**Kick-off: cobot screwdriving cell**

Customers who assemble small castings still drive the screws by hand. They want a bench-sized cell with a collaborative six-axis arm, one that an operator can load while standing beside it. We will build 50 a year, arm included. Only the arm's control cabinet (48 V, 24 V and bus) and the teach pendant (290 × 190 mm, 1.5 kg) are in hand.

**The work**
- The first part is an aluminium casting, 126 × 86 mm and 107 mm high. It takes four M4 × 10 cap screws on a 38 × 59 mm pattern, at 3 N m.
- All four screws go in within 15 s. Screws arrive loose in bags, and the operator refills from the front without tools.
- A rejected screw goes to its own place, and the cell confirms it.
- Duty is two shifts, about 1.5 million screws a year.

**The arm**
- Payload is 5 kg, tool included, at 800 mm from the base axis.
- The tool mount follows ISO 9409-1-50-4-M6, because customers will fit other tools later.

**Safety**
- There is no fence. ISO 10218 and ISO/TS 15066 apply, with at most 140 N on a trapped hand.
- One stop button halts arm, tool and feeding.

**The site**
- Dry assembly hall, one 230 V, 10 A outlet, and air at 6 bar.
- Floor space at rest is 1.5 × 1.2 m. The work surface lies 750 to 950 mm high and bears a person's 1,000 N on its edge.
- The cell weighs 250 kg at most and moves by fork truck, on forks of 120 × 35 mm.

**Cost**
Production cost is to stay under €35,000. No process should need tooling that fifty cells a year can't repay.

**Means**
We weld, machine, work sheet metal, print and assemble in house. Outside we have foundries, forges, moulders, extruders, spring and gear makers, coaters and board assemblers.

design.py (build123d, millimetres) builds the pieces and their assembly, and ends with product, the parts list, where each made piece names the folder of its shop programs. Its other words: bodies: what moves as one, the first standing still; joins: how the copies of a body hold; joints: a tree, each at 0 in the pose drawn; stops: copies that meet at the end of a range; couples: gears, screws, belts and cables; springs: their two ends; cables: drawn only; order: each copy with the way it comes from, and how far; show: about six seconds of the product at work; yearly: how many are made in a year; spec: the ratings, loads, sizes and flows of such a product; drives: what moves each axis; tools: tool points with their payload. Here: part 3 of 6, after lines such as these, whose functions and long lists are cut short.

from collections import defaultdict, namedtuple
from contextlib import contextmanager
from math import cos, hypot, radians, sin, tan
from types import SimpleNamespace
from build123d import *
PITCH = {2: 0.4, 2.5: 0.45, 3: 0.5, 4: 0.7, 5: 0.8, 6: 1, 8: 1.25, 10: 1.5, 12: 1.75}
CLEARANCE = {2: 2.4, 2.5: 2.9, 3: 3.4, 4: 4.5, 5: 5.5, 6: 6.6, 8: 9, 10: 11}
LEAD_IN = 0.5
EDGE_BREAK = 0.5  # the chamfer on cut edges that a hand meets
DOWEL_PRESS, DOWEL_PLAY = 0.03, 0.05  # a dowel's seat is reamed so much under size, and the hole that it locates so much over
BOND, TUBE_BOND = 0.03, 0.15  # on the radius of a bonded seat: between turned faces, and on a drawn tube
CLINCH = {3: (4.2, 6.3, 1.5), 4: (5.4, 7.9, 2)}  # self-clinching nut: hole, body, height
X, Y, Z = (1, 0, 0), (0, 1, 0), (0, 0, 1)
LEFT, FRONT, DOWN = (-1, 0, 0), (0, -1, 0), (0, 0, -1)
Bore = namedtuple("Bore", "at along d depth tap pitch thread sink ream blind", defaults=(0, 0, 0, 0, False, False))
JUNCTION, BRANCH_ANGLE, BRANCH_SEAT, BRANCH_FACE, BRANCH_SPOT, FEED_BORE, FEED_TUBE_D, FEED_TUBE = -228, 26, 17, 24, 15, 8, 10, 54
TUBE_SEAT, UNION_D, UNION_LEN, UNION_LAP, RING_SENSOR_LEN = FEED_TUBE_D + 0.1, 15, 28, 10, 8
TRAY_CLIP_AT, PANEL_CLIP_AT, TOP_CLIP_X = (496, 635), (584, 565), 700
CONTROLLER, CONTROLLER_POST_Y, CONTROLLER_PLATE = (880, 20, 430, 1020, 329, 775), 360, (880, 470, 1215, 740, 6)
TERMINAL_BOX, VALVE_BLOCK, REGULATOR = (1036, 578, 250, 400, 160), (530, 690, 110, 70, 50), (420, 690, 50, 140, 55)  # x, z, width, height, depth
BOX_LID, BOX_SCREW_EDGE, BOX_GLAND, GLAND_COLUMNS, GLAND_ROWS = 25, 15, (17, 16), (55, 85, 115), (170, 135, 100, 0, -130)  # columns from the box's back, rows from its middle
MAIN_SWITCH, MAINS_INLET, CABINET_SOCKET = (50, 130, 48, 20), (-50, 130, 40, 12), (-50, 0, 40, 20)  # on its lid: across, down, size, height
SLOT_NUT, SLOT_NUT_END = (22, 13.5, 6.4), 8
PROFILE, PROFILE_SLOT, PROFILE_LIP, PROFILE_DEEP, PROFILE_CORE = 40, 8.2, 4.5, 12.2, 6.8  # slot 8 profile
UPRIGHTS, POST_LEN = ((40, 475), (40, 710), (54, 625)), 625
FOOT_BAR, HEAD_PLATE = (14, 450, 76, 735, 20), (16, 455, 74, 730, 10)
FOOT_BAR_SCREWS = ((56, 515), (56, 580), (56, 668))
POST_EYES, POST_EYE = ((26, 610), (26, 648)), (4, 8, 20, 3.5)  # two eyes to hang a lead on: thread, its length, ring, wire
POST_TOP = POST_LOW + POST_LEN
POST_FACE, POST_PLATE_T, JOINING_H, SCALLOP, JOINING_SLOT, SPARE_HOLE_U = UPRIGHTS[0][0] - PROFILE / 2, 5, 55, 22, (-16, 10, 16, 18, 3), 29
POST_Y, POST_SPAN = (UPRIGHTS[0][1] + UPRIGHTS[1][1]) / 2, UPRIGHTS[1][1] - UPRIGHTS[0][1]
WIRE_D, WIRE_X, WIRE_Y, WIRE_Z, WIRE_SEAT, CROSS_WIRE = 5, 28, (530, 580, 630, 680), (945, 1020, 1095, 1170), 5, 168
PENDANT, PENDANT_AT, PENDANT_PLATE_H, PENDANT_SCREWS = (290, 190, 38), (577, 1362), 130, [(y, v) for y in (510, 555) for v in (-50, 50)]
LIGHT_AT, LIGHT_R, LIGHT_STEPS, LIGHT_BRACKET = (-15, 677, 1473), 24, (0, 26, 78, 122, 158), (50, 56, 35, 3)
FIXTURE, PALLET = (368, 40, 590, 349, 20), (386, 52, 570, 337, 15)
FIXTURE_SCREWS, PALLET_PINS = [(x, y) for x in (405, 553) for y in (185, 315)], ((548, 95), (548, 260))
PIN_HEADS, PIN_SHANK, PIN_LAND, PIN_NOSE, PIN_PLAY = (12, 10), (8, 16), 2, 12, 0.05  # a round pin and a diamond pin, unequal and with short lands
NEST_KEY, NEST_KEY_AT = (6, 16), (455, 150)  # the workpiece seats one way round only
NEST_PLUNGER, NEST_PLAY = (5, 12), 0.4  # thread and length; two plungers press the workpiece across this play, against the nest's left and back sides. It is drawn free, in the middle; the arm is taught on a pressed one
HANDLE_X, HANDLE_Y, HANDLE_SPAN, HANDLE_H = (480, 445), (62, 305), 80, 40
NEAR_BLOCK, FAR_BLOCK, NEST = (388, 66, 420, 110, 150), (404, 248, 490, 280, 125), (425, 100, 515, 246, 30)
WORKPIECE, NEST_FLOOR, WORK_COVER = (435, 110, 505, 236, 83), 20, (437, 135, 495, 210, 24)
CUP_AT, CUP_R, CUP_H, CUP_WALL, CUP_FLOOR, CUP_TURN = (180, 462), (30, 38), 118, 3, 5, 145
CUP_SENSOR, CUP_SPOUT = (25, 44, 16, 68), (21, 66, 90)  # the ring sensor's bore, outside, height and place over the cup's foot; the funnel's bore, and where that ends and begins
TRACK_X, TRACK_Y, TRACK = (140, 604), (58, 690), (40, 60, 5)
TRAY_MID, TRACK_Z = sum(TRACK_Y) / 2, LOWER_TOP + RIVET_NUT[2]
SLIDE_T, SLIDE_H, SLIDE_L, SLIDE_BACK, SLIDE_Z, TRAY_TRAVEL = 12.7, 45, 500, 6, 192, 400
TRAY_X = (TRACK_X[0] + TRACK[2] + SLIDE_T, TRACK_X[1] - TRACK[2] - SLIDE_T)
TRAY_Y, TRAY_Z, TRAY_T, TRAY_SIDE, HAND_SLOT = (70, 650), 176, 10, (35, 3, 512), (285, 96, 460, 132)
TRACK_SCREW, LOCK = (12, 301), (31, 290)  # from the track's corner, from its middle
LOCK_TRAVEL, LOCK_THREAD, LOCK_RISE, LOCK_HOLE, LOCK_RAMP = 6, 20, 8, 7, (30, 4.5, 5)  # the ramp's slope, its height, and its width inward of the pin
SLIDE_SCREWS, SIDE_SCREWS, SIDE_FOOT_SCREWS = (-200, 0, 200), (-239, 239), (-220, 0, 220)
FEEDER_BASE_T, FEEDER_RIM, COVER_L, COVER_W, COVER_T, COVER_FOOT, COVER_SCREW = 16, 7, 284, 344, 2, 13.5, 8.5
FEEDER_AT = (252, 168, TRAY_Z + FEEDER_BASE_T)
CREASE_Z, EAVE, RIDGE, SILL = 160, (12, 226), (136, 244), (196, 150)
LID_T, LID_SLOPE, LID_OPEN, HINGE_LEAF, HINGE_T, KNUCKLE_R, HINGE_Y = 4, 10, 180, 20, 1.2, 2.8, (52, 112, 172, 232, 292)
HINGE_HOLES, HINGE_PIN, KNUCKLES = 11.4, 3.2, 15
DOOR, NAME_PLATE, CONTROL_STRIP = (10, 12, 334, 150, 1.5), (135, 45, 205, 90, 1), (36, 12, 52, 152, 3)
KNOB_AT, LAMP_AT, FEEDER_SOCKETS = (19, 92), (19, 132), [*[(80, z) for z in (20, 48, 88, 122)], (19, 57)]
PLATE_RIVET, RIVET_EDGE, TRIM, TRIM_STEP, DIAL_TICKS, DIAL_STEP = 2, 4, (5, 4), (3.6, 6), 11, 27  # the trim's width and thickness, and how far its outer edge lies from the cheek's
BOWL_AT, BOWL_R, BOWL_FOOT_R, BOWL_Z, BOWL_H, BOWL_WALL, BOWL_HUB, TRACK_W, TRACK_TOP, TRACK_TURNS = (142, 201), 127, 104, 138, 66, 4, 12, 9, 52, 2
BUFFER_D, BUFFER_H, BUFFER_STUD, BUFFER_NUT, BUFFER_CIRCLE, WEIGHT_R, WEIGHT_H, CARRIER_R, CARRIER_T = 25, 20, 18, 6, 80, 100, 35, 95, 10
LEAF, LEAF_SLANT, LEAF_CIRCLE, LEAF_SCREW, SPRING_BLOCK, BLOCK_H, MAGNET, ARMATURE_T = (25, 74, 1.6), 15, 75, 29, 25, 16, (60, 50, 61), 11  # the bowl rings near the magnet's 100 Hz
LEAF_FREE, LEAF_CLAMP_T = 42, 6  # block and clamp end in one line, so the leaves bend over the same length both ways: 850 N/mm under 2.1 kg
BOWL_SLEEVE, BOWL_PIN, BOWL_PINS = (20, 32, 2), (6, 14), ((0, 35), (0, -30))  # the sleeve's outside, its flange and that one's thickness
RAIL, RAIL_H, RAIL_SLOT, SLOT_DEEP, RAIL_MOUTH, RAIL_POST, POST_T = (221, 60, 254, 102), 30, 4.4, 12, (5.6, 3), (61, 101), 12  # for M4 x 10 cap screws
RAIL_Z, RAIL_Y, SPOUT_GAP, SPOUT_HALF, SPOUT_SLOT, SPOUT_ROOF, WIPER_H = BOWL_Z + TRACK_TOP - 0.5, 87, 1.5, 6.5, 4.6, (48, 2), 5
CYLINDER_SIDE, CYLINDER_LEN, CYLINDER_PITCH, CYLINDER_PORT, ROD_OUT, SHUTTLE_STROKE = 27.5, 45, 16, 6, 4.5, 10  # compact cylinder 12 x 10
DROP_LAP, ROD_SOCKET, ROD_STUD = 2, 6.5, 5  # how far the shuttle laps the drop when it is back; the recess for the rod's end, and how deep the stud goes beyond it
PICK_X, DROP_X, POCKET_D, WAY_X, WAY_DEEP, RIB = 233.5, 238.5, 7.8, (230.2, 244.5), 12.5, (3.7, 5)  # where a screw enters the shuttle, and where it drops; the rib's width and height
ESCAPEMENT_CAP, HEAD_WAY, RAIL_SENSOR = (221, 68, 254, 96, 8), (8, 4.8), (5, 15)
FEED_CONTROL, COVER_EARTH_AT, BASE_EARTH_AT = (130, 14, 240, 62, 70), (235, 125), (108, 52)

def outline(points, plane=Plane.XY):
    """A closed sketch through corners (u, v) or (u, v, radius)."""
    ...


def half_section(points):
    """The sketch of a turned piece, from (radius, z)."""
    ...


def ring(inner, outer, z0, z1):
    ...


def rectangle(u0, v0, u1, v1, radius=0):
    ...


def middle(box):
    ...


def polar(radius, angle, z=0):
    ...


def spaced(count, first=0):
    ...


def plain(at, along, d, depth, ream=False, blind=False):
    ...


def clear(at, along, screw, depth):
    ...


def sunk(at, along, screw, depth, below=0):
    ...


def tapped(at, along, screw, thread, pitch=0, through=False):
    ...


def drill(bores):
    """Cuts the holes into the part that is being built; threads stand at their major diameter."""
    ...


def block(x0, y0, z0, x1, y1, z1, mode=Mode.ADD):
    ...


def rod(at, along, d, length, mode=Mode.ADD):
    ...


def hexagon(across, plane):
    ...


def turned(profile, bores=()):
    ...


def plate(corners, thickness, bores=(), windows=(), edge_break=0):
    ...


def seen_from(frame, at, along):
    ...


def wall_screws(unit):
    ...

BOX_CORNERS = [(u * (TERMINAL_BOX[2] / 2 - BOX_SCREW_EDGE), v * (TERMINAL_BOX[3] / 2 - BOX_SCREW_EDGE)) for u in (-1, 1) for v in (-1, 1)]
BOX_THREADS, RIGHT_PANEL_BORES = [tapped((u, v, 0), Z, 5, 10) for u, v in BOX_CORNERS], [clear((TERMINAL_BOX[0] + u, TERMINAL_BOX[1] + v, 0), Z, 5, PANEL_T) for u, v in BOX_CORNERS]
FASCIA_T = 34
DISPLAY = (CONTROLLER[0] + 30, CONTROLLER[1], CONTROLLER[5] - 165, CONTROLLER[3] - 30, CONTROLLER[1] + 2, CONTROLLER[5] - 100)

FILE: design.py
def make_controller_fascia():
    x0, y0, z0, x1, _, z1 = CONTROLLER
    with BuildPart() as fascia:
        extrude(outline([(x0, y0 + FASCIA_T), (x0, y0, 22), (x1, y0, 22), (x1, y0 + FASCIA_T)], Plane.XY.offset(z0)), z1 - z0, dir=Z)
        chamfer(fascia.faces().sort_by(Axis.Z)[0].edges() + fascia.faces().sort_by(Axis.Z)[-1].edges(), 6)
        block(*DISPLAY, Mode.SUBTRACT)
        extrude(outline(rectangle(x0 + 42, z1 - 49, x1 - 42, z1 - 33, 4), Plane.XZ.offset(-y0)), 1.5, dir=FRONT)  # the raised field above the keys
        for x in (x0 + 48, x0 + 70, x0 + 92):
            rod((x, y0, z1 - 75), FRONT, 13, 2)  # keys
        for z in range(z0 + 25, z0 + 160, 15):
            block(x0 + 30, y0, z, x1 - 30, y0 + 2, z + 4, Mode.SUBTRACT)  # vents
    return fascia.part


def make_terminal_box():
    """Its back lies on the panel, and its y runs downward."""
    _, _, width, height, depth = TERMINAL_BOX
    with BuildPart() as box:
        extrude(outline(rectangle(-width / 2, -height / 2, width / 2, height / 2, 6)), depth - BOX_LID)
        extrude(outline(rectangle(1 - width / 2, 1 - height / 2, width / 2 - 1, height / 2 - 1, 6)), depth)  # the lid
        for u, v in BOX_CORNERS:
            rod((u, v, depth), DOWN, 12, 2, Mode.SUBTRACT)  # its captive screws
        for u, v, size, proud in (MAIN_SWITCH, MAINS_INLET, CABINET_SOCKET):
            rod((u, v, depth), Z, size, proud)
        for row in GLAND_ROWS:
            for column in GLAND_COLUMNS:
                extrude(hexagon(BOX_GLAND[0], Plane((-width / 2, -row, column), z_dir=LEFT)), BOX_GLAND[1])
        drill(BOX_THREADS)
    return box.part


def wall_threads(unit):
    return [tapped((x - unit[0], 0, 0), Z, 5, 10) for x, _ in wall_screws(unit)]


def wall_unit(unit):
    return plate(rectangle(-unit[2] / 2, -unit[3] / 2, unit[2] / 2, unit[3] / 2, 6), unit[4], wall_threads(unit))


# ================================================================ pendant post
def profile_outline():
    half, lip, floor, mouth = PROFILE / 2, PROFILE / 2 - PROFILE_LIP, PROFILE / 2 - PROFILE_DEEP, PROFILE_SLOT / 2
    flank = [(mouth, half), (mouth, lip), (10, lip), (10, 13), (floor - 3, floor)]
    side = [(half, half - 2), (half - 2, half), *flank, *[(-u, v) for u, v in flank[::-1]]]
    corners = []
    for _ in range(4):
        corners += side
        side = [(-v, u) for u, v in side]
    return corners


UPRIGHT_BORES = [Bore((0, 0, z), way, PROFILE_CORE, 26, 8, PITCH[8], 22) for z, way in ((0, Z), (POST_LEN, DOWN))]
FOOT_BAR_OUTLINE, HEAD_PLATE_OUTLINE = rectangle(*FOOT_BAR[:4], 4), rectangle(*HEAD_PLATE[:4], 4)
FOOT_BAR_SUNK = [sunk((x, y, 0), Z, 8, FOOT_BAR[4]) for x, y in UPRIGHTS]
FOOT_BAR_BORES = [*FOOT_BAR_SUNK, *[clear((x, y, FOOT_BAR[4]), DOWN, 8, FOOT_BAR[4]) for x, y in FOOT_BAR_SCREWS], *[plain((WIRE_X, y, FOOT_BAR[4]), DOWN, WIRE_D + 0.3, WIRE_SEAT, blind=True) for y in WIRE_Y]]
HEAD_PLATE_BORES = [*[clear((x, y, HEAD_PLATE[4]), DOWN, 8, HEAD_PLATE[4]) for x, y in UPRIGHTS], *[plain((WIRE_X, y, 0), Z, WIRE_D + 0.3, WIRE_SEAT, blind=True) for y in WIRE_Y],
                    *[tapped((x, y, HEAD_PLATE[4]), DOWN, POST_EYE[0], HEAD_PLATE[4], through=True) for x, y in POST_EYES]]
PLATE_HALF = (POST_SPAN + PROFILE) / 2
JOINING_OUTLINE = [(-PLATE_HALF, 0, 2), (PLATE_HALF, 0, 2), (PLATE_HALF, JOINING_H, 2), (PLATE_HALF - 60, JOINING_H, 30), (PLATE_HALF - 100, JOINING_H - SCALLOP, 30),
                   (100 - PLATE_HALF, JOINING_H - SCALLOP, 30), (60 - PLATE_HALF, JOINING_H, 30), (-PLATE_HALF, JOINING_H, 2)]
JOINING_SCREWS = [clear((s * POST_SPAN / 2, v, POST_PLATE_T), DOWN, 6, POST_PLATE_T) for s in (-1, 1) for v in (12, 36)]
LIGHT_SCREW_U, LIGHT_SCREW_V, LIGHT_FOOT_U = (-9, 9), 12, (-15, 15)
JOINING_BORES = [*JOINING_SCREWS, *[tapped((s * (LIGHT_AT[1] - POST_Y + u), LIGHT_SCREW_V, POST_PLATE_T), DOWN, 5, POST_PLATE_T, through=True) for s in (-1, 1) for u in LIGHT_SCREW_U],
                 *[clear((s * SPARE_HOLE_U, middle(JOINING_SLOT)[1], POST_PLATE_T), DOWN, 5, POST_PLATE_T) for s in (-1, 1)]]
JOINING_WINDOWS = [rectangle(*JOINING_SLOT)]
PENDANT_PLATE_OUTLINE = rectangle(-PLATE_HALF, -PENDANT_PLATE_H / 2, PLATE_HALF, PENDANT_PLATE_H / 2, 4)
PENDANT_PLATE_SUNK = [sunk((s * POST_SPAN / 2, v, POST_PLATE_T), DOWN, 5, POST_PLATE_T) for s in (-1, 1) for v in (-45, 45)]
PENDANT_HOLES = [clear((POST_Y - y, v, 0), Z, 4, POST_PLATE_T) for y, v in PENDANT_SCREWS]
GRID_WIRE_LEN = POST_LEN + 2 * WIRE_SEAT - 1


def make_post_upright(): return plate(profile_outline(), POST_LEN, [plain((0, 0, 0), Z, PROFILE_CORE, POST_LEN), *UPRIGHT_BORES])
def make_foot_bar(): return plate(FOOT_BAR_OUTLINE, FOOT_BAR[4], FOOT_BAR_BORES)
def make_head_plate(): return plate(HEAD_PLATE_OUTLINE, HEAD_PLATE[4], HEAD_PLATE_BORES)
def make_joining_plate(): return plate(JOINING_OUTLINE, POST_PLATE_T, JOINING_BORES, JOINING_WINDOWS)
def make_pendant_plate(): return plate(PENDANT_PLATE_OUTLINE, POST_PLATE_T, PENDANT_PLATE_SUNK + PENDANT_HOLES)
def make_grid_wire(): return turned(ring(0, WIRE_D / 2, 0, GRID_WIRE_LEN))
def make_cross_wire(): return turned(ring(0, WIRE_D / 2, 0, CROSS_WIRE))


def make_post_eye():
    d, length, outside, wire = POST_EYE
    with BuildPart() as eye:
        revolve(half_section([(0, -length), (d / 2, -length), (d / 2, 0), (d, 0), (d, 1.5), (wire / 4, wire), (0, wire)]), Axis.Z)
        with Locations(Pos(0, 0, outside / 2 + 1) * Rot(0, 90, 0)):
            Torus((outside - wire) / 2, wire / 2)
    return eye.part


def folded_section(path, thickness, radius):
    """The section of a folded strip: path is its outer face, and every fold turns right."""
    ways = [(Vector(b) - Vector(a)).normalized() for a, b in zip(path, path[1:])]
    inward = [Vector(w.Y, -w.X) for w in ways]
    mitres = [inward[0], *[(a + b) / (1 + a.dot(b)) for a, b in zip(inward, inward[1:])], inward[-1]]
    inner = [tuple(Vector(p) + m * thickness)[:2] for p, m in zip(path, mitres)]
    return [path[0], *[(*p, radius + thickness) for p in path[1:-1]], path[-1], inner[-1], *[(*p, radius) for p in inner[-2:0:-1]], inner[0]]


def folded(path, thickness, radius, y0, y1, bores=()):
    with BuildPart() as strip:
        extrude(outline(folded_section(path, thickness, radius), Plane.XZ.offset(-y0)), y1 - y0, dir=Y)
        if bores:
            drill(bores)
    return strip.part


LIGHT_WALL = POST_FACE - POST_PLATE_T - LIGHT_AT[0]
LIGHT_BRACKET_PATH = [(LIGHT_WALL, LIGHT_BRACKET[2] - LIGHT_BRACKET[3]), (LIGHT_WALL, -LIGHT_BRACKET[3]), (LIGHT_WALL - LIGHT_BRACKET[1], -LIGHT_BRACKET[3])]
LIGHT_WALL_HOLES = [clear((LIGHT_WALL - LIGHT_BRACKET[3], u, POST_TOP - LIGHT_SCREW_V - LIGHT_AT[2]), X, 5, LIGHT_BRACKET[3]) for u in LIGHT_SCREW_U]
LIGHT_FOOT_HOLES = [clear((0, u, -LIGHT_BRACKET[3]), Z, 4, LIGHT_BRACKET[3]) for u in LIGHT_FOOT_U]
LIGHT_CABLE_HOLE = plain((0, 0, -LIGHT_BRACKET[3]), Z, 10, LIGHT_BRACKET[3])
LIGHT_THREADS = [tapped((0, u, 0), Z, 4, 8) for u in LIGHT_FOOT_U]


def make_light_bracket(): return folded(LIGHT_BRACKET_PATH, LIGHT_BRACKET[3], LIGHT_BRACKET[3], -LIGHT_BRACKET[0] / 2, LIGHT_BRACKET[0] / 2, [*LIGHT_WALL_HOLES, *LIGHT_FOOT_HOLES, LIGHT_CABLE_HOLE])


def light_section(k):
    z0, z1 = LIGHT_STEPS[k:k + 2]
    return turned([(0, z0), (LIGHT_R - 1, z0), (LIGHT_R, z0 + 1), (LIGHT_R, z1 - 1), (LIGHT_R - 1, z1), (0, z1)], LIGHT_THREADS if k == 0 else ())


def slot_nut(d):
    (length, width, thick), rib = SLOT_NUT, PROFILE_SLOT / 2 - 0.2
    half = [(width / 2 - 2.4, -thick), (width / 2, 2.4 - thick), (width / 2, 0), (rib, 0), (rib, 1.2)]
    with BuildPart() as nut:
        extrude(outline(half + [(-u, v) for u, v in half[::-1]], Plane.YZ.offset(-SLOT_NUT_END)), length, dir=X)
        rod((0, 0, -thick), Z, d, 2 * thick, Mode.SUBTRACT)
    return nut.part


PENDANT_THREADS = [tapped((PENDANT_AT[0] - y, v, 0), Z, 4, 8) for y, v in PENDANT_SCREWS]
SCREEN, STOP_AT, BUMPER, BUMPER_FROM = (-122, -74, PENDANT[2] - 3, 92, 76, PENDANT[2]), (120, 12), 1.5, (110, 70)

def make_pendant_case():
    u, v, deep = PENDANT[0] / 2, PENDANT[1] / 2, PENDANT[2]
    with BuildPart() as bumpers:
        extrude(outline(rectangle(-u - BUMPER, -v - BUMPER, u + BUMPER, v + BUMPER, 16 + BUMPER)), deep + BUMPER)
        fillet(bumpers.faces().sort_by(Axis.Z)[-1].edges(), 6 + BUMPER)
        for half_u, half_v in ((BUMPER_FROM[0], 2 * v), (2 * u, BUMPER_FROM[1])):  # the four corners are left
            block(-half_u, -half_v, 0, half_u, half_v, 2 * deep, Mode.SUBTRACT)
    with BuildPart() as case:
        extrude(outline(rectangle(-u, -v, u, v, 16)), deep)
        fillet(case.faces().sort_by(Axis.Z)[-1].edges(), 6)
        add(bumpers.part)
        block(SCREEN[0] - 1.5, SCREEN[1] - 1.5, SCREEN[2], SCREEN[3] + 1.5, SCREEN[4] + 1.5, deep + BUMPER, Mode.SUBTRACT)
        rod((STOP_AT[0], STOP_AT[1] + 46, deep), Z, 16, 2)  # power button
        rod((u, STOP_AT[1] + 40, deep / 2), LEFT, 6, 2, Mode.SUBTRACT)  # the well of the side cover's screw
        drill(PENDANT_THREADS)
    return case.part


def make_stop_button():
    return turned([(0, 0), (10, 0), (10, 5), (15, 7), (15, 12), (11, 15), (0, 16)])


# ================================================================ fixture and reject cup
def block_screws(box):
    (x, y), along_x = middle(box), box[2] - box[0] > box[3] - box[1]
    reach = max(box[2] - box[0], box[3] - box[1]) / 2 - 10
    return [(x + s * reach * along_x, y + s * reach * (not along_x)) for s in (-1, 1)]


def block_threads(box, thread=12):
    return [tapped((x, y, 0), Z, 6, thread) for x, y in block_screws(box)]


FIXTURE_OUTLINE, PALLET_OUTLINE = rectangle(*FIXTURE[:4], 4), rectangle(*PALLET[:4], 12)
FIXTURE_SUNK = [sunk((x, y, FIXTURE[4]), DOWN, 8, FIXTURE[4]) for x, y in FIXTURE_SCREWS]
FIXTURE_BORES = [*FIXTURE_SUNK, *[plain((x, y, FIXTURE[4]), DOWN, PIN_SHANK[0] - DOWEL_PRESS, FIXTURE[4], True) for x, y in PALLET_PINS]]
PALLET_SUNK = [sunk((x, y, 0), Z, 6, PALLET[4], below) for box, below in ((NEAR_BLOCK, 0), (FAR_BLOCK, 0), (NEST, 2)) for x, y in block_screws(box)]
HANDLE_SUNK = [sunk((x + s * HANDLE_SPAN / 2, y, 0), Z, 5, PALLET[4]) for x, y in zip(HANDLE_X, HANDLE_Y) for s in (-1, 1)]
PALLET_BORES = [*PALLET_SUNK, *HANDLE_SUNK, *[plain((x, y, PALLET[4]), DOWN, d + PIN_PLAY, PALLET[4], True) for (x, y), d in zip(PALLET_PINS, PIN_HEADS)]]
NEAR_BLOCK_BORES = [*block_threads(NEAR_BLOCK), *[plain((NEAR_BLOCK[0], middle(NEAR_BLOCK)[1], NEAR_BLOCK[4] - z), X, 9, NEAR_BLOCK[2] - NEAR_BLOCK[0]) for z in (16, 38)]]
NEST_POCKET = rectangle(WORKPIECE[0] - NEST_PLAY / 2, WORKPIECE[1] - NEST_PLAY / 2, WORKPIECE[2] + NEST_PLAY / 2, WORKPIECE[3] + NEST_PLAY / 2, 14)
PLUNGER_Z = (NEST_FLOOR + NEST[4]) / 2
PLUNGER_THREADS = [tapped((NEST[2], middle(NEST)[1], PLUNGER_Z), LEFT, NEST_PLUNGER[0], NEST[2] - WORKPIECE[2], through=True),
                   tapped((middle(NEST)[0], NEST[1], PLUNGER_Z), Y, NEST_PLUNGER[0], WORKPIECE[1] - NEST[1], through=True)]
NEST_BORES = [*block_threads(NEST, 14), plain((*NEST_KEY_AT, NEST_FLOOR), DOWN, NEST_KEY[0] - 3 * DOWEL_PRESS, NEST_FLOOR, True), *PLUNGER_THREADS]
HANDLE_THREADS = [tapped((s * HANDLE_SPAN / 2, 0, 0), Z, 5, 12) for s in (-1, 1)]


def make_fixture_base(): return plate(FIXTURE_OUTLINE, FIXTURE[4], FIXTURE_BORES, edge_break=EDGE_BREAK)
def make_pallet(): return plate(PALLET_OUTLINE, PALLET[4], PALLET_BORES, edge_break=EDGE_BREAK)
def make_near_block(): return plate(rectangle(*NEAR_BLOCK[:4]), NEAR_BLOCK[4], NEAR_BLOCK_BORES)
def make_far_block(): return plate(rectangle(*FAR_BLOCK[:4]), FAR_BLOCK[4], block_threads(FAR_BLOCK))


def make_nest():
    with BuildPart() as nest:
        extrude(outline(rectangle(*NEST[:4])), NEST[4])
        extrude(outline(NEST_POCKET, Plane.XY.offset(NEST_FLOOR)), NEST[4], mode=Mode.SUBTRACT)
        drill(NEST_BORES)
    return nest.part


def make_nest_plunger():
    """Its face is flush with the pocket's wall. The ball is drawn pressed in; free, it stands 0.9 out of the face."""
    d, face = NEST_PLUNGER[0], -NEST_PLAY / 2
    end = face - NEST_PLUNGER[1]
    with BuildPart() as plunger:
        revolve(half_section([(0, end), (d / 2, end), (d / 2, face), (1.6, face), (1.6, face - 0.6), (0.6, face - 0.1), (0.2, face), (0, face)]), Axis.Z)
        extrude(hexagon(d / 2, Plane.XY.offset(end)), 4, mode=Mode.SUBTRACT)
    return plunger.part


def pallet_pin(d, diamond=False):
    """The diamond pin is relieved toward the round one."""
    shank, length = PIN_SHANK[0] / 2, PIN_SHANK[1]
    with BuildPart() as pin:
        revolve(half_section([(0, -length), (shank - LEAD_IN, -length), (shank, 1 - length), (shank, 0), (d / 2, 0), (d / 2, PIN_LAND), (d / 2 - 2, PIN_NOSE - 2), (d / 2 - 3.5, PIN_NOSE), (0, PIN_NOSE)]), Axis.Z)
        for s in (-1, 1) if diamond else ():
            extrude(outline([(0, s * 0.42 * d), (0.6 * d, s * 0.08 * d), (0.6 * d, s * d), (-0.6 * d, s * d), (-0.6 * d, s * 0.08 * d)]), PIN_NOSE, dir=Z, mode=Mode.SUBTRACT)
    return pin.part


def make_handle():
    u = HANDLE_SPAN / 2
    with BuildPart() as handle:
        extrude(outline([(-u - 5, 0), (5 - u, 0), (5 - u, HANDLE_H - 8, 3), (u - 5, HANDLE_H - 8, 3), (u - 5, 0), (u + 5, 0), (u + 5, HANDLE_H, 6), (-u - 5, HANDLE_H, 6)], Plane.XZ), 5, both=True)
        drill(HANDLE_THREADS)
    return handle.part


def make_workpiece():
    x0, y0, x1, y1, high = WORKPIECE
    with BuildPart() as work:
        extrude(outline(rectangle(x0, y0, x1, y1, 16)), high)
        fillet(work.faces().sort_by(Axis.Z)[-1].edges(), 10)
        for y in (y0 + 36, y1 - 36):
            rod((x0 - 8, y, high / 2 + 2), X, 44, x1 - x0 + 16)
            rod((x0 - 8, y, high / 2 + 2), X, 20, 10, Mode.SUBTRACT)
        u0, v0, u1, v1, cover = WORK_COVER
        extrude(outline(rectangle(u0, v0, u1, v1, 5), Plane.XY.offset(high - 10)), cover + 10, dir=Z)
        drill([plain((u, v, high + cover), DOWN, d, depth) for u in (u0 + 12, u1 - 8) for v in (v0 + 8, v1 - 8) for d, depth in ((4.5, 4), (4, 13))])  # for the M4 x 10 that the cell drives
        drill([plain((*NEST_KEY_AT, 0), Z, NEST_KEY[0] + 2, NEST_KEY[1] / 2)])
    return work.part


CUP_LEAD_Z = CUP_SENSOR[3] + CUP_SENSOR[2] / 2
CUP_FUNNEL_PROFILE = [(CUP_SPOUT[0] / 2, CUP_SPOUT[1]), (CUP_SENSOR[0] / 2, CUP_SPOUT[1]), (CUP_SENSOR[0] / 2, CUP_SPOUT[2] - 1.5), (CUP_R[1] - 4, CUP_H - 2), (CUP_R[1] - 4, CUP_H),
                      (CUP_R[1], CUP_H), (CUP_R[1], CUP_H + 2), (CUP_R[1] - 5, CUP_H + 2), (CUP_SPOUT[0] / 2, CUP_SPOUT[2])]


def make_reject_cup():
    with BuildPart() as cup:
        revolve(half_section([(4.5, 0), (CUP_R[0], 0), (CUP_R[1], CUP_H), (CUP_R[1] - CUP_WALL, CUP_H), (CUP_R[0] - CUP_WALL, CUP_FLOOR), (4.5, CUP_FLOOR)]), Axis.Z)
        block(0, -3, CUP_LEAD_Z - 3, CUP_R[1] + 1, 3, CUP_H + 1, Mode.SUBTRACT)  # the sensor's lead comes out here, and lifts out with the funnel
    return cup.part


def make_reject_funnel(): return turned(CUP_FUNNEL_PROFILE)
def make_cup_sensor(): return turned(ring(CUP_SENSOR[0] / 2, CUP_SENSOR[1] / 2, 0, CUP_SENSOR[2]))


# ================================================================ tray
def angle(width, height, wall, length, bores):
    """Angle along z about its middle: the foot runs along x, the web along y."""
    with BuildPart() as bar:
        extrude(outline([(0, 0), (width, 0), (width, wall), (wall, wall), (wall, height), (0, height)]), length / 2, both=True)
        drill(bores)
    return bar.part


TRACK_LEN = TRACK_Y[1] - TRACK_Y[0]
TRACK_FOOT_HOLES = [clear((TRACK_SCREW[0], TRACK[2], s * TRACK_SCREW[1]), FRONT, 6, TRACK[2]) for s in (-1, 1)]
TRACK_WEB_HOLES = [clear((0, SLIDE_Z - TRACK_Z, z), X, 5, TRACK[2]) for z in SLIDE_SCREWS]
TRACK_BORES = [*TRACK_FOOT_HOLES, *TRACK_WEB_HOLES, *[plain((LOCK[0], TRACK[2], s * LOCK[1]), FRONT, LOCK_HOLE, TRACK[2]) for s in (-1, 1)]]
SIDE_FOOT_HOLES = [clear((20, TRAY_SIDE[1], z), FRONT, 5, TRAY_SIDE[1]) for z in SIDE_FOOT_SCREWS]
SIDE_WEB_HOLES = [clear((TRAY_SIDE[1], SLIDE_Z - TRAY_Z, z), LEFT, 5, TRAY_SIDE[1]) for z in SIDE_SCREWS]
LOCK_AT = (TRACK_X[1] - LOCK[0], TRAY_MID - LOCK[1])
FEEDER_FEET = [(x, y) for x in (45, COVER_L - 45) for y in (105, COVER_W - 25)]
TRAY_OUTLINE, HAND_SLOT_OUTLINE = rectangle(TRAY_X[0], TRAY_Y[0], TRAY_X[1], TRAY_Y[1], 5), rectangle(*HAND_SLOT, 17)
TRAY_SUNK = [sunk((FEEDER_AT[0] + x, FEEDER_AT[1] + y, 0), Z, 6, TRAY_T) for x, y in FEEDER_FEET]
COVER_FOOT_X, COVER_FOOT_Y = (COVER_SCREW, COVER_L - COVER_SCREW), (40, COVER_W - 40)
TRAY_BORES = [*TRAY_SUNK, *[plain((FEEDER_AT[0] + x, FEEDER_AT[1] + y, 0), Z, 12, TRAY_T) for x in COVER_FOOT_X for y in COVER_FOOT_Y],  # a key reaches the cover's screws
              tapped((*LOCK_AT, TRAY_T), DOWN, 12, TRAY_T, 1.5, True), tapped((*TRAY_CLIP_AT, TRAY_T), DOWN, 4, TRAY_T, through=True),
              *[tapped((x, TRAY_MID + y, TRAY_T), DOWN, 5, TRAY_T, through=True) for x in (TRAY_X[0] + 20, TRAY_X[1] - 20) for y in SIDE_FOOT_SCREWS]]
OUTER_THREADS = [tapped((0, 0, z), X, 5, SLIDE_BACK, through=True) for z in SLIDE_SCREWS]
INNER_THREADS = [tapped((SLIDE_T, 0, z), LEFT, 5, SLIDE_T - SLIDE_BACK - 0.1, through=True) for z in SIDE_SCREWS]


RAMP_RUN = LOCK_RAMP[1] / tan(radians(LOCK_RAMP[0]))


def make_tray_track():
    """At each end a ramp in its foot lifts the lock's pin, which then falls into its hole."""
    x, tip = LOCK[0] - LOCK_RAMP[2], TRACK[2] - LOCK_RAMP[1]
    with BuildPart() as track:
        add(angle(*TRACK, TRACK_LEN, TRACK_BORES))
        web_top, toe = track.faces().sort_by(Axis.Y)[-1], track.faces().sort_by(Axis.X)[-1]
        chamfer([*web_top.edges(), toe.edges().sort_by(Axis.Y)[-1]], EDGE_BREAK)
        for end in (-TRACK_LEN / 2, TRACK_LEN / 2):
            for flank in (0, TRACK[2]):  # the web's upright corners
                corner = [(flank - EDGE_BREAK, -end), (flank, -end - EDGE_BREAK), (flank + EDGE_BREAK, -end), (flank, EDGE_BREAK - end)]
                extrude(outline(corner, Plane((0, TRACK[2], 0), x_dir=X, z_dir=Y)), TRACK[1], dir=Y, mode=Mode.SUBTRACT)
            extrude(outline([(tip, end), (TRACK[2], end + RAMP_RUN), (TRACK[2], end - RAMP_RUN)], Plane.YZ.offset(x)), TRACK[0], dir=X, mode=Mode.SUBTRACT)
            add(Solid.make_cone(RAMP_RUN, 0, LOCK_RAMP[1], Plane((x, TRACK[2], end), z_dir=FRONT)), mode=Mode.SUBTRACT)
    return track.part


def make_tray_side(): return angle(TRAY_SIDE[0], TRAY_SIDE[0], *TRAY_SIDE[1:], SIDE_FOOT_HOLES + SIDE_WEB_HOLES)
def make_tray(): return plate(TRAY_OUTLINE, TRAY_T, TRAY_BORES, [HAND_SLOT_OUTLINE], EDGE_BREAK)


def slide_member(outer):
    """The middle rail and the balls lie inside the unit."""
    v, fit = SLIDE_H / 2, 0.1
    section = ([(0, -v), (11, -v), (11, 4 - v), (8, 7 - v), (SLIDE_BACK, 7 - v), (SLIDE_BACK, v - 7), (8, v - 7), (11, v - 4), (11, v), (0, v)] if outer else
               [(SLIDE_BACK + fit, 7 - v + fit), (SLIDE_T, 7 - v + fit), (SLIDE_T, v - 7 - fit), (SLIDE_BACK + fit, v - 7 - fit)])
    with BuildPart() as member:
        extrude(outline(section), SLIDE_L / 2, both=True)
        drill(OUTER_THREADS if outer else INNER_THREADS)
    return member.part


def make_lock_body():
    with BuildPart() as body:
        rod((0, 0, 0), DOWN, 12, LOCK_THREAD)
        extrude(hexagon(14, Plane.XY), 7)
        rod((0, 0, -LOCK_THREAD), Z, 6.1, LOCK_THREAD + 7, Mode.SUBTRACT)
    return body.part


def make_lock_pin():
    tip = -LOCK_THREAD - LOCK_TRAVEL
    return turned([(0, tip), (2.5, tip), (3, tip + 0.5), (3, 7), (7.5, 7), (8, 14), (12.5, 21), (12.5, 25), (8, 30), (0, 31)])


# ================================================================ feeder
def toward(point, other, distance):
    return tuple(Vector(point) + (Vector(other) - Vector(point)).normalized() * distance)[:2]


LID_CORNER = (COVER_L + 1, RIDGE[1] - (COVER_L + 1 - RIDGE[0]) * tan(radians(LID_SLOPE)))
HINGE_AT = (RIDGE[0], RIDGE[1] + KNUCKLE_R + 0.1)
HOOD_PATH = [(COVER_FOOT, 0), (0, 0), (0, CREASE_Z), EAVE, toward(RIDGE, EAVE, 3)]
END_WALL_PATH = [(COVER_L, SILL[1]), (COVER_L, 0), (COVER_L - COVER_FOOT, 0)]
FEEDER_LID_PATH = [toward(RIDGE, LID_CORNER, 3), LID_CORNER, (LID_CORNER[0], SILL[1])]
COVER_SIDE_OUTLINE = [(0, 0, 4), (COVER_L, 0, 4), (COVER_L, SILL[1]), (*SILL, 6), toward(RIDGE, EAVE, 3), (*EAVE, 4), (0, CREASE_Z)]
CHEEK_OUTLINE = [FEEDER_LID_PATH[0], (SILL[0] - 4, SILL[1] - 6, 5), (LID_CORNER[0], SILL[1] - 6, 3), (*LID_CORNER, 3 * LID_T)]


def hinge_bores(toward_point, d, thickness):
    way = (Vector(toward_point) - Vector(RIDGE)).normalized()
    x, z = toward(RIDGE, toward_point, HINGE_HOLES)
    return [plain((x, y, z), (way.Y if way.X > 0 else -way.Y, 0, -abs(way.X)), d, thickness) for y in HINGE_Y]


DOOR_SCREWS = [(y, z) for y in (DOOR[0] + 12, DOOR[2] - 12) for z in (DOOR[1] + 14, DOOR[3] - 14)]
HOOD_FEET, END_WALL_FEET = ([plain((x, y, 0), Z, CLINCH[3][0], COVER_T) for y in COVER_FOOT_Y] for x in COVER_FOOT_X)
HOOD_RIDGE, HOOD_DOOR = hinge_bores(EAVE, CLINCH[3][0], COVER_T), [plain((0, y, z), X, CLINCH[4][0], COVER_T) for y, z in DOOR_SCREWS]
HOOD_BORES = HOOD_FEET + HOOD_RIDGE + HOOD_DOOR
DOORWAY = rectangle(DOOR[0] + 26, DOOR[1] + 12, DOOR[2] - 26, DOOR[3] - 12, 8)
FEEDER_LID_BORES = hinge_bores(LID_CORNER, 4, LID_T)
FRONT_SIDE_BORES = [*[plain((x, z, COVER_T), DOWN, 10.3, COVER_T) for x, z in (KNOB_AT, LAMP_AT, *FEEDER_SOCKETS)], plain((*COVER_EARTH_AT, COVER_T), DOWN, 4, COVER_T)]
HOSE_EXIT = (260, 42)
GLAND_RISE, GLAND_H = 38, 22
HOSE_PORT, GLAND_PORT = plain((*HOSE_EXIT, 0), Z, 30, COVER_T), plain((HOSE_EXIT[0], HOSE_EXIT[1] + GLAND_RISE, 0), Z, 12.3, COVER_T)
DOOR_OUTLINE = rectangle(*DOOR[:4], 4)
DOOR_BORES = [clear((y, z, 0), Z, 4, DOOR[4]) for y, z in DOOR_SCREWS]
PLATE_RIVETS = rectangle(NAME_PLATE[0] + RIVET_EDGE, NAME_PLATE[1] + RIVET_EDGE, NAME_PLATE[2] - RIVET_EDGE, NAME_PLATE[3] - RIVET_EDGE)
NAME_PLATE_BORES, DOOR_RIVET_BORES = ([plain((y, z, 0), Z, PLATE_RIVET + play, thickness) for y, z in PLATE_RIVETS] for play, thickness in ((0.1, NAME_PLATE[4]), (0.3, DOOR[4])))  # the door is coated


def make_feeder_hood():
    with BuildPart() as hood:
        add(folded(HOOD_PATH, COVER_T, COVER_T, COVER_T, COVER_W - COVER_T, HOOD_BORES))
        extrude(outline(DOORWAY, Plane.YZ), COVER_T, mode=Mode.SUBTRACT)
    return hood.part


def make_feeder_end_wall(): return folded(END_WALL_PATH, COVER_T, COVER_T, COVER_T, COVER_W - COVER_T, END_WALL_FEET)
def make_feeder_front(): return plate(COVER_SIDE_OUTLINE, COVER_T, FRONT_SIDE_BORES)
def make_feeder_rear(): return plate(COVER_SIDE_OUTLINE, COVER_T, [HOSE_PORT, GLAND_PORT])
def make_name_plate(): return plate(rectangle(*NAME_PLATE[:4], 3), NAME_PLATE[4], NAME_PLATE_BORES)
def make_control_strip(): return plate(rectangle(*CONTROL_STRIP[:4], 2), CONTROL_STRIP[4])
def make_feeder_lid(): return folded(FEEDER_LID_PATH, LID_T, 2 * LID_T, -1, COVER_W + 1, FEEDER_LID_BORES)
def make_lid_cheek(): return plate(CHEEK_OUTLINE, LID_T)


def make_feeder_door():
    """Its inner face lies on the hood; the outer one is chamfered."""
    with BuildPart() as door:
        extrude(outline(DOOR_OUTLINE), DOOR[4], dir=Z)
        chamfer(door.faces().sort_by(Axis.Z)[0].edges(), EDGE_BREAK)
        drill(DOOR_BORES + DOOR_RIVET_BORES)
    return door.part


def make_plate_rivet():
    """As set, through the name plate and the door."""
    head, grip = [(0.875 * PLATE_RIVET, 0), (0.7 * PLATE_RIVET, 0.35 * PLATE_RIVET), (0.35 * PLATE_RIVET, 0.55 * PLATE_RIVET), (0, 0.6 * PLATE_RIVET)], NAME_PLATE[4] + DOOR[4]
    return turned([*[(r, -grip - z) for r, z in head[::-1]], (PLATE_RIVET / 2, -grip), (PLATE_RIVET / 2, 0), *head])


def make_edge_trim():
    """A rubber strip on each side of the cover, along the lower edges of the lid's cheek."""
    corner = CHEEK_OUTLINE[1][:2]
    path = [(x - TRIM_STEP[0], z - TRIM_STEP[1]) for x, z in ((LID_CORNER[0], corner[1]), corner, toward(CHEEK_OUTLINE[0], corner, 8))]
    return plate(folded_section(path, TRIM[0], TRIM_STEP[1]), TRIM[1])


def hinge_holes(toward_point):
    return [plain(Vector(b.at) - Vector(b.along) * HINGE_T, b.along, b.d, HINGE_T) for b in hinge_bores(toward_point, 4, HINGE_T)]


def hinge_leaf(moving):
    target, (y0, y1) = (LID_CORNER if moving else EAVE), (HINGE_Y[0] - 30, HINGE_Y[-1] + 30)
    holes = hinge_holes(target)
    up = Vector(-holes[0].along[0], -holes[0].along[2]) * HINGE_T
    strip = lambda a, b: [(p := toward(RIDGE, target, a)), (q := toward(RIDGE, target, b)), (q[0] + up.X, q[1] + up.Y), (p[0] + up.X, p[1] + up.Y)]
    step = (y1 - y0) / KNUCKLES
    with BuildPart() as leaf:
        extrude(outline(strip(3, HINGE_LEAF), Plane.XZ.offset(-y0)), y1 - y0, dir=Y)
        for k in range(moving, KNUCKLES, 2):
            extrude(outline(strip(0.3, 3.5), Plane.XZ.offset(-y0 - k * step - 0.1)), step - 0.2, dir=Y)
            rod((HINGE_AT[0], y0 + k * step + 0.1, HINGE_AT[1]), Y, 2 * KNUCKLE_R, step - 0.2)
        rod((HINGE_AT[0], y0, HINGE_AT[1]), Y, HINGE_PIN + 0.1 * moving, y1 - y0, Mode.SUBTRACT if moving else Mode.ADD)
        drill(holes)
    return leaf.part


def make_cable_gland():
    with BuildPart() as gland:
        revolve(half_section([(3.25, -8), (6, -8), (6, 5.5), (8.35, 5.5), (8.35, 17), (6, GLAND_H), (3.25, GLAND_H)]), Axis.Z)
        extrude(hexagon(15, Plane.XY), 3.5)
        rod((0, 0, 0), Z, 6.5, 3.5, Mode.SUBTRACT)
    return gland.part


def make_speed_knob():
    with BuildPart() as knob:
        revolve(half_section([(0, -10), (5, -10), (5, 0), (16, 0), (16, 2.5), (11.5, 2.5), (10.5, 18), (0, 18)]), Axis.Z)
        with PolarLocations(14.5, DIAL_TICKS, 90 - DIAL_STEP * (DIAL_TICKS - 1) / 2, DIAL_STEP * DIAL_TICKS):
            with Locations((0, 0, 2.5)):
                Box(4, 0.6, 0.8, mode=Mode.SUBTRACT)  # the ticks of the skirt
        with PolarLocations(12, 12):
            with Locations((0, 0, 12)):
                Cylinder(2, 14, mode=Mode.SUBTRACT)  # flutes
    return knob.part


def make_pilot_lamp():
    return turned([(0, -10), (5, -10), (5, 0), (6.5, 0), (6.5, 2), (4, 2), (3, 3.5), (0, 4)])


BUFFERS = [polar(BUFFER_CIRCLE, a) for a in spaced(3, 30)]
CONTROL_SCREWS = [(x, middle(FEED_CONTROL)[1]) for x in (FEED_CONTROL[0] + 15, FEED_CONTROL[2] - 15)]
FEEDER_BASE_OUTLINE = rectangle(-FEEDER_RIM, -FEEDER_RIM, COVER_L + FEEDER_RIM, COVER_W + FEEDER_RIM, 12)
COVER_SUNK = [sunk((*b.at[:2], 0), Z, 3, FEEDER_BASE_T) for b in HOOD_FEET + END_WALL_FEET]
BUFFER_SUNK = [sunk((BOWL_AT[0] + u, BOWL_AT[1] + v, 0), Z, 6, FEEDER_BASE_T, 1.5) for u, v, _ in BUFFERS]
POST_X, POST_FEET = RAIL[2] + POST_T / 2, (RAIL_POST[0] + 9, RAIL_POST[1] - 9)
DRIVE_SUNK = [sunk((x, y, 0), Z, 6, FEEDER_BASE_T) for x, y in (*[(POST_X, y) for y in POST_FEET], *CONTROL_SCREWS)]
FEEDER_BASE_BORES = [*COVER_SUNK, *BUFFER_SUNK, *DRIVE_SUNK, tapped((*BASE_EARTH_AT, FEEDER_BASE_T), DOWN, 4, 9), *[tapped((x, y, 0), Z, 6, FEEDER_BASE_T, through=True) for x, y in FEEDER_FEET]]
MAGNET_SCREWS = [clear((x, 0, 0), Z, 6, WEIGHT_H) for x in (-20, 20)]
WEIGHT_BORES = [*MAGNET_SCREWS, *[tapped(p, Z, 6, BUFFER_STUD + 2) for p in BUFFERS]]
MAGNET_THREADS = [tapped(b.at, Z, 6, 14) for b in MAGNET_SCREWS]
WEIGHT_TOP, CARRIER_LOW = BUFFER_H + WEIGHT_H, BOWL_Z - CARRIER_T
LEAF_Z = (WEIGHT_TOP + CARRIER_LOW) / 2
LEAF_BORES = [clear((0, s * LEAF_SCREW, 0), Z, 6, LEAF[2]) for s in (-1, 1)]
LEAF_CLAMP_OUTLINE = rectangle(-LEAF[0] / 2, LEAF_FREE / 2 - LEAF_SCREW, LEAF[0] / 2, LEAF_SCREW - LEAF_FREE / 2)
LEAF_CLAMP_BORES = [clear((0, 0, LEAF_CLAMP_T), DOWN, 6, LEAF_CLAMP_T)]
BLOCK_LEAN = BLOCK_H / 2 * tan(radians(LEAF_SLANT))
BLOCK_RISE = LEAF_Z - WEIGHT_TOP - BLOCK_H / 2  # from the block's middle up to the leaf's
BLOCK_Y = LEAF[2] / 2 / cos(radians(LEAF_SLANT)) - BLOCK_RISE * tan(radians(LEAF_SLANT))
LEAF_WAY, LEAF_NORMAL = Vector(0, sin(radians(LEAF_SLANT)), cos(radians(LEAF_SLANT))), Vector(0, cos(radians(LEAF_SLANT)), -sin(radians(LEAF_SLANT)))
BLOCK_BORES = [tapped(Vector(0, -BLOCK_Y, BLOCK_RISE) - LEAF_WAY * LEAF_SCREW + LEAF_NORMAL * LEAF[2] / 2, LEAF_NORMAL, 6, 10)]
CARRIER_PINS = [plain((x, y, CARRIER_T), DOWN, BOWL_PIN[0] - DOWEL_PRESS, CARRIER_T, True) for x, y in BOWL_PINS]  # they clock the bowl, and bear the shaking
BOWL_BORES = [plain((x, y, 0), Z, BOWL_PIN[0] + DOWEL_PLAY, BOWL_PIN[1] - CARRIER_T + 1, True, True) for x, y in BOWL_PINS]
SLEEVE_R, SLEEVE_TOP = BOWL_SLEEVE[0] / 2, BOWL_HUB + BOWL_SLEEVE[2]
SLEEVE_PROFILE = [(CLEARANCE[10] / 2, 0), (SLEEVE_R - LEAD_IN, 0), (SLEEVE_R, LEAD_IN), (SLEEVE_R, BOWL_HUB), (BOWL_SLEEVE[1] / 2, BOWL_HUB), (BOWL_SLEEVE[1] / 2, SLEEVE_TOP), (CLEARANCE[10] / 2, SLEEVE_TOP)]


def make_feeder_base(): return plate(FEEDER_BASE_OUTLINE, FEEDER_BASE_T, FEEDER_BASE_BORES, edge_break=EDGE_BREAK)
def make_counterweight(): return turned(ring(0, WEIGHT_R, 0, WEIGHT_H), WEIGHT_BORES)
def make_bowl_carrier(): return turned(ring(CLEARANCE[10] / 2, CARRIER_R, 0, CARRIER_T), CARRIER_PINS)
def make_bowl_sleeve(): return turned(SLEEVE_PROFILE)
def make_leaf_clamp(): return plate(LEAF_CLAMP_OUTLINE, LEAF_CLAMP_T, LEAF_CLAMP_BORES)
def make_leaf_spring(): return plate(rectangle(-LEAF[0] / 2, -LEAF[1] / 2, LEAF[0] / 2, LEAF[1] / 2, 2), LEAF[2], LEAF_BORES)


def make_spring_block():
    half = BLOCK_H / 2
    with BuildPart() as seat:
        extrude(outline([(-BLOCK_LEAN, -half), (SPRING_BLOCK, -half), (SPRING_BLOCK, half), (BLOCK_LEAN, half)], Plane.YZ), SPRING_BLOCK / 2, both=True)
        drill(BLOCK_BORES)
    return seat.part


def make_buffer():
    return turned([(0, BUFFER_NUT), (3, BUFFER_NUT), (3, 0), (BUFFER_D / 2, 0), (BUFFER_D / 2, BUFFER_H), (3, BUFFER_H), (3, BUFFER_H + BUFFER_STUD), (0, BUFFER_H + BUFFER_STUD)])


def make_bowl():
    """A cone with a ledge that winds up its wall. In the spout's slot the screws swing down and hang by their heads; the wall wipes the others back, and a roof keeps the heads from riding up."""
    inside = lambda z: BOWL_FOOT_R + (BOWL_R - BOWL_FOOT_R) * z / BOWL_H - BOWL_WALL
    steps, spout, end, hole = 24 * TRACK_TURNS, RAIL_Y - BOWL_AT[1], RAIL[0] - SPOUT_GAP - BOWL_AT[0], SLEEVE_R + TUBE_BOND
    low, deck, roof = TRACK_TOP - SLOT_DEEP, TRACK_TOP - 0.1, TRACK_TOP + WIPER_H
    ledges = []
    for k in range(steps + 1):
        z = BOWL_WALL - 0.5 + (TRACK_TOP - BOWL_WALL + 0.5) * k / steps
        ledges.append(Rot(0, 0, k * 360 * TRACK_TURNS / steps - 90) * half_section([(inside(z) - TRACK_W, z), (inside(z) - TRACK_W, z - 2.5), (inside(z) + 1.6, z - 2.5), (inside(z) + 2.2, z)]))
    with BuildPart() as bowl:
        revolve(half_section([(hole, 0), (BOWL_FOOT_R, 0), (BOWL_R, BOWL_H), (BOWL_R - BOWL_WALL, BOWL_H), (inside(BOWL_WALL), BOWL_WALL), (85, BOWL_WALL), (BOWL_SLEEVE[1] / 2, BOWL_HUB), (hole, BOWL_HUB)]), Axis.Z)
        loft(ledges, ruled=True)
        block(0.5, spout - SPOUT_HALF + 1.5, low - 3, end, spout + SPOUT_HALF - 1.5, deck)
        block(SPOUT_ROOF[0], spout - SPOUT_HALF, low - 3, end, spout + SPOUT_HALF, roof + SPOUT_ROOF[1])
        block(3, spout - SPOUT_HALF + 2, deck, end + 1, spout + SPOUT_HALF - 2, roof, Mode.SUBTRACT)
        block(6, spout - SPOUT_SLOT / 2, low, end + 1, spout + SPOUT_SLOT / 2, TRACK_TOP, Mode.SUBTRACT)
        block(SPOUT_ROOF[0] + 6, spout - 1.5, roof, end + 1, spout + 1.5, roof + SPOUT_ROOF[1], Mode.SUBTRACT)  # a probe gets at a stuck screw here
        drill(BOWL_BORES)
    return bowl.part


RAIL_LOW, WAY_FLOOR, SHUTTLE_TOP = RAIL_Z - RAIL_H, RAIL_Z - WAY_DEEP, RAIL_Z - 0.1
DROP_Y, ROD_Z, DROP_SEAT, RIB_X, RIB_TOP = RAIL_Y - SHUTTLE_STROKE, RAIL_Z - 6, 9, WAY_X[0] + RIB[0], WAY_FLOOR + RIB[1]
SHUTTLE_Y, ROD_SEAT_Y = (DROP_Y - FEED_BORE / 2 - DROP_LAP, RAIL[3]), RAIL[1] + ROD_OUT + SHUTTLE_STROKE
CYLINDER_AT = Plane((DROP_X, RAIL[1] - CYLINDER_LEN, ROD_Z), x_dir=(1, 0, -1), z_dir=Y).location  # on edge, so that two of its holes lie beside the shuttle's way
CYLINDER_HOLES = [plain((u * CYLINDER_PITCH / 2, v * CYLINDER_PITCH / 2, 0), Z, 3.3, CYLINDER_LEN) for u, v in ((1, -1), (-1, 1), (1, 1), (-1, -1))]
CYLINDER_PORTS = [tapped((0, -CYLINDER_SIDE / 2, z), Y, 5, 4.5, through=True) for z in (CYLINDER_PORT, CYLINDER_LEN - CYLINDER_PORT)]
ESCAPEMENT_SCREWS = [clear((x, DROP_Y - 2, ESCAPEMENT_CAP[4]), DOWN, 3, ESCAPEMENT_CAP[4]) for x in (ESCAPEMENT_CAP[0] + 4.5, ESCAPEMENT_CAP[2] - 4.5)]
RAIL_SENSOR_THREAD = tapped((PICK_X, RAIL_Y, ESCAPEMENT_CAP[4]), DOWN, RAIL_SENSOR[0], ESCAPEMENT_CAP[4] - HEAD_WAY[1], 0.5, True)
HEAD_PATH = [(RAIL[0] - HEAD_WAY[0], RAIL_Y), (PICK_X, RAIL_Y), (DROP_X + 0.6, DROP_Y)]  # the groove is wider than a head, so it runs a little past the drop
SHANK_PATH = [(RAIL[0] - RAIL_SLOT, RAIL_Y), (PICK_X, RAIL_Y), (DROP_X, DROP_Y)]
RAIL_MOUTH_OUTLINE = [(RAIL[0], RAIL_Y - RAIL_MOUTH[0] / 2), (RAIL[0] + RAIL_MOUTH[1], RAIL_Y - RAIL_SLOT / 2), (RAIL[0] + RAIL_MOUTH[1], RAIL_Y + RAIL_SLOT / 2), (RAIL[0], RAIL_Y + RAIL_MOUTH[0] / 2)]
BLAST_PORT = tapped((DROP_X, RAIL[3], (RAIL_LOW + DROP_SEAT + WAY_FLOOR) / 2), FRONT, 5, 6)._replace(depth=RAIL[3] - DROP_Y - 2)
RAIL_SCREWS = [plain((RAIL[2] + POST_T, y, RAIL_LOW + 7), LEFT, CLEARANCE[6], POST_T) for y in (RAIL_POST[0] + 6, RAIL_POST[1] - 6)]  # wide for their M5, so that the rail can be set to the spout
RAIL_BORES = [*[tapped(seen_from(CYLINDER_AT, (*b.at[:2], CYLINDER_LEN), Z)[0], Y, 3, 6.5) for b in CYLINDER_HOLES[:2]], *[tapped((*b.at[:2], RAIL_Z), DOWN, 3, 6) for b in ESCAPEMENT_SCREWS],
              *[tapped((RAIL[2], *b.at[1:]), LEFT, 5, 9.5) for b in RAIL_SCREWS], BLAST_PORT]
SHUTTLE_RECESS, SHUTTLE_BORES = plain((DROP_X, SHUTTLE_Y[0], ROD_Z), Y, ROD_SOCKET, ROD_SEAT_Y - SHUTTLE_Y[0]), [tapped((DROP_X, ROD_SEAT_Y, ROD_Z), Y, 3, ROD_STUD + 1)]
POST_BOX = (RAIL[2], RAIL_POST[0], 0, RAIL[2] + POST_T, RAIL_POST[1], RAIL_LOW + 16)
POST_BORES = [*RAIL_SCREWS, *[tapped((POST_X, y, 0), Z, 6, 12) for y in POST_FEET]]


def slots(path, width, z):
    """The sketch of what a cutter takes along a path."""
    with BuildSketch(Plane.XY.offset(z)) as sketch:
        for start, end in zip(path, path[1:]):
            SlotCenterPoint(tuple((Vector(start) + Vector(end)) / 2)[:2], end, width)
    return sketch.sketch


def make_feed_rail():
    """The spout's queue pushes the screws over its first 9 mm. When the shuttle is back, it shuts the drop, and the blast comes in under it."""
    with BuildPart() as rail:
        block(*RAIL[:2], RAIL_LOW, *RAIL[2:], RAIL_Z)
        block(WAY_X[0], RAIL[1], RIB_TOP, RIB_X, RAIL[3], RAIL_Z, Mode.SUBTRACT)  # the rib that stays keeps a screw's tip from swinging back
        block(RIB_X, RAIL[1], WAY_FLOOR, WAY_X[1], RAIL[3], RAIL_Z, Mode.SUBTRACT)
        for shape in (slots(SHANK_PATH, RAIL_SLOT, RAIL_Z), outline(RAIL_MOUTH_OUTLINE, Plane.XY.offset(RAIL_Z))):
            extrude(shape, SLOT_DEEP, dir=DOWN, mode=Mode.SUBTRACT)  # the screws hang here by their heads
        rod((DROP_X, DROP_Y, RAIL_LOW), Z, FEED_BORE, RAIL_H, Mode.SUBTRACT)
        rod((DROP_X, DROP_Y, RAIL_LOW), Z, TUBE_SEAT, DROP_SEAT, Mode.SUBTRACT)
        drill(RAIL_BORES)
    return rail.part


SHUTTLE_X, SHUTTLE_LOW, SHUTTLE_STEP = (WAY_X[0] + 0.1, WAY_X[1] - 0.1), WAY_FLOOR + 0.05, (RIB_X + 0.1, RIB_TOP + 0.2)


def make_shuttle():
    """One screw slides into its notch and hangs there. On the stroke the cap's groove steers it along the notch into the hole, which it reaches over the tube; the shuttle's flank shuts the rail."""
    with BuildPart() as shuttle:
        block(SHUTTLE_X[0], SHUTTLE_Y[0], SHUTTLE_LOW, SHUTTLE_X[1], SHUTTLE_Y[1], SHUTTLE_TOP)
        block(SHUTTLE_X[0], SHUTTLE_Y[0], SHUTTLE_LOW, SHUTTLE_STEP[0], SHUTTLE_Y[1], SHUTTLE_STEP[1], Mode.SUBTRACT)
        rod((DROP_X, RAIL_Y, WAY_FLOOR), Z, POCKET_D, WAY_DEEP, Mode.SUBTRACT)
        block(WAY_X[0], RAIL_Y - SPOUT_SLOT / 2, WAY_FLOOR, DROP_X, RAIL_Y + SPOUT_SLOT / 2, RAIL_Z, Mode.SUBTRACT)
        drill([SHUTTLE_RECESS, *SHUTTLE_BORES])
    return shuttle.part


def make_escapement_cap():
    """Its groove holds the heads down, stops the first of them under the sensor, and steers it to the drop."""
    with BuildPart() as cap:
        block(*ESCAPEMENT_CAP[:2], 0, *ESCAPEMENT_CAP[2:])
        extrude(slots(HEAD_PATH, HEAD_WAY[0], 0), HEAD_WAY[1], dir=Z, mode=Mode.SUBTRACT)
        drill([*ESCAPEMENT_SCREWS, RAIL_SENSOR_THREAD])
    return cap.part


def make_rail_post():
    with BuildPart() as post:
        block(*POST_BOX)
        drill(POST_BORES)
    return post.part


ROD_TIP = CYLINDER_LEN + ROD_OUT + SHUTTLE_STROKE
ROD_THREADS = [tapped((0, 0, ROD_TIP), DOWN, 3, 8, through=True)]


def make_escapement_cylinder():
    half = CYLINDER_SIDE / 2
    with BuildPart() as cylinder:
        extrude(outline(rectangle(-half, -half, half, half, 2.75)), CYLINDER_LEN)
        rod((0, 0, CYLINDER_LEN), DOWN, 6.1, 2 * CYLINDER_PORT, Mode.SUBTRACT)
        rod((0, 0, CYLINDER_LEN - 2 * CYLINDER_PORT), DOWN, 12.1, SHUTTLE_STROKE + 6, Mode.SUBTRACT)
        drill(CYLINDER_HOLES + CYLINDER_PORTS)
    return cylinder.part


def make_escapement_rod():
    head = CYLINDER_LEN - 2 * CYLINDER_PORT
    return turned([(0, head - 6), (6, head - 6), (6, head), (3, head), (3, ROD_TIP), (0, ROD_TIP)], ROD_THREADS)


CONTROL_THREADS = [tapped((x, y, 0), Z, 6, 12) for x, y in CONTROL_SCREWS]
ARMATURE_THREAD = [tapped((0, 0, ARMATURE_T), DOWN, 10, ARMATURE_T, through=True)]
MAGNET_OUTLINE = rectangle(-MAGNET[0] / 2, -MAGNET[1] / 2, MAGNET[0] / 2, MAGNET[1] / 2, 4)


def make_feeder_magnet(): return plate(MAGNET_OUTLINE, MAGNET[2], MAGNET_THREADS)

def make_armature(): return plate(MAGNET_OUTLINE, ARMATURE_T, ARMATURE_THREAD)
def make_feeder_control(): return plate(rectangle(*FEED_CONTROL[:4], 3), FEED_CONTROL[4], CONTROL_THREADS)

# ================================================================ where every copy stands, in the order of assembly
PLACES, BODIES, JOINS, ORDER, JOINTS, COUPLES, DRIVES, SCREWS = defaultdict(list), defaultdict(list), [], [], [], [], [], {}
OPEN_GROUPS = [ORDER]
WORLD = Location()
SCREW_NAMES = {"ISO4762": "Cap screw", "ISO10642": "Countersunk screw", "ISO7380": "Button screw", "ISO4026": "Set screw"}
CAP, SUNK, BUTTON, GRUB = SCREW_NAMES


def facing(at, z_dir, x_dir=None):
    return Plane(at, x_dir=x_dir, z_dir=z_dir).location


def point(frame, at=(0, 0, 0)):
    return list((frame * Pos(*at)).position)


def heading(frame, along):
    return list(seen_from(frame, (0, 0, 0), along)[1])


def place(name, body, *frames):
    """Notes where copies of a piece stand, and gives their names."""
    names = [f"{name}-{len(PLACES[name]) + k + 1}" for k in range(len(frames))]
    PLACES[name] += frames
    BODIES[body] += names
    return names


def put(names, side=None, travel=0, frame=WORLD, **more):
    """One step of the assembly: the copies come from that side of the frame."""
    OPEN_GROUPS[-1].append({"put": list(names), **({"from": heading(frame, side), "travel": travel} if side else {}), **more})
    return names


def fit(name, body, frame, side=None, travel=0):
    return put(place(name, body, frame), side, travel, frame)


def join(names, others, how):
    JOINS.extend([a, b, how] for a in names for b in others)
    return names


@contextmanager
def group(name):
    """What is built aside first."""
    steps = []
    OPEN_GROUPS.append(steps)
    yield [f"@{name}"]
    ORDER.append({"group": name, "steps": OPEN_GROUPS.pop()})
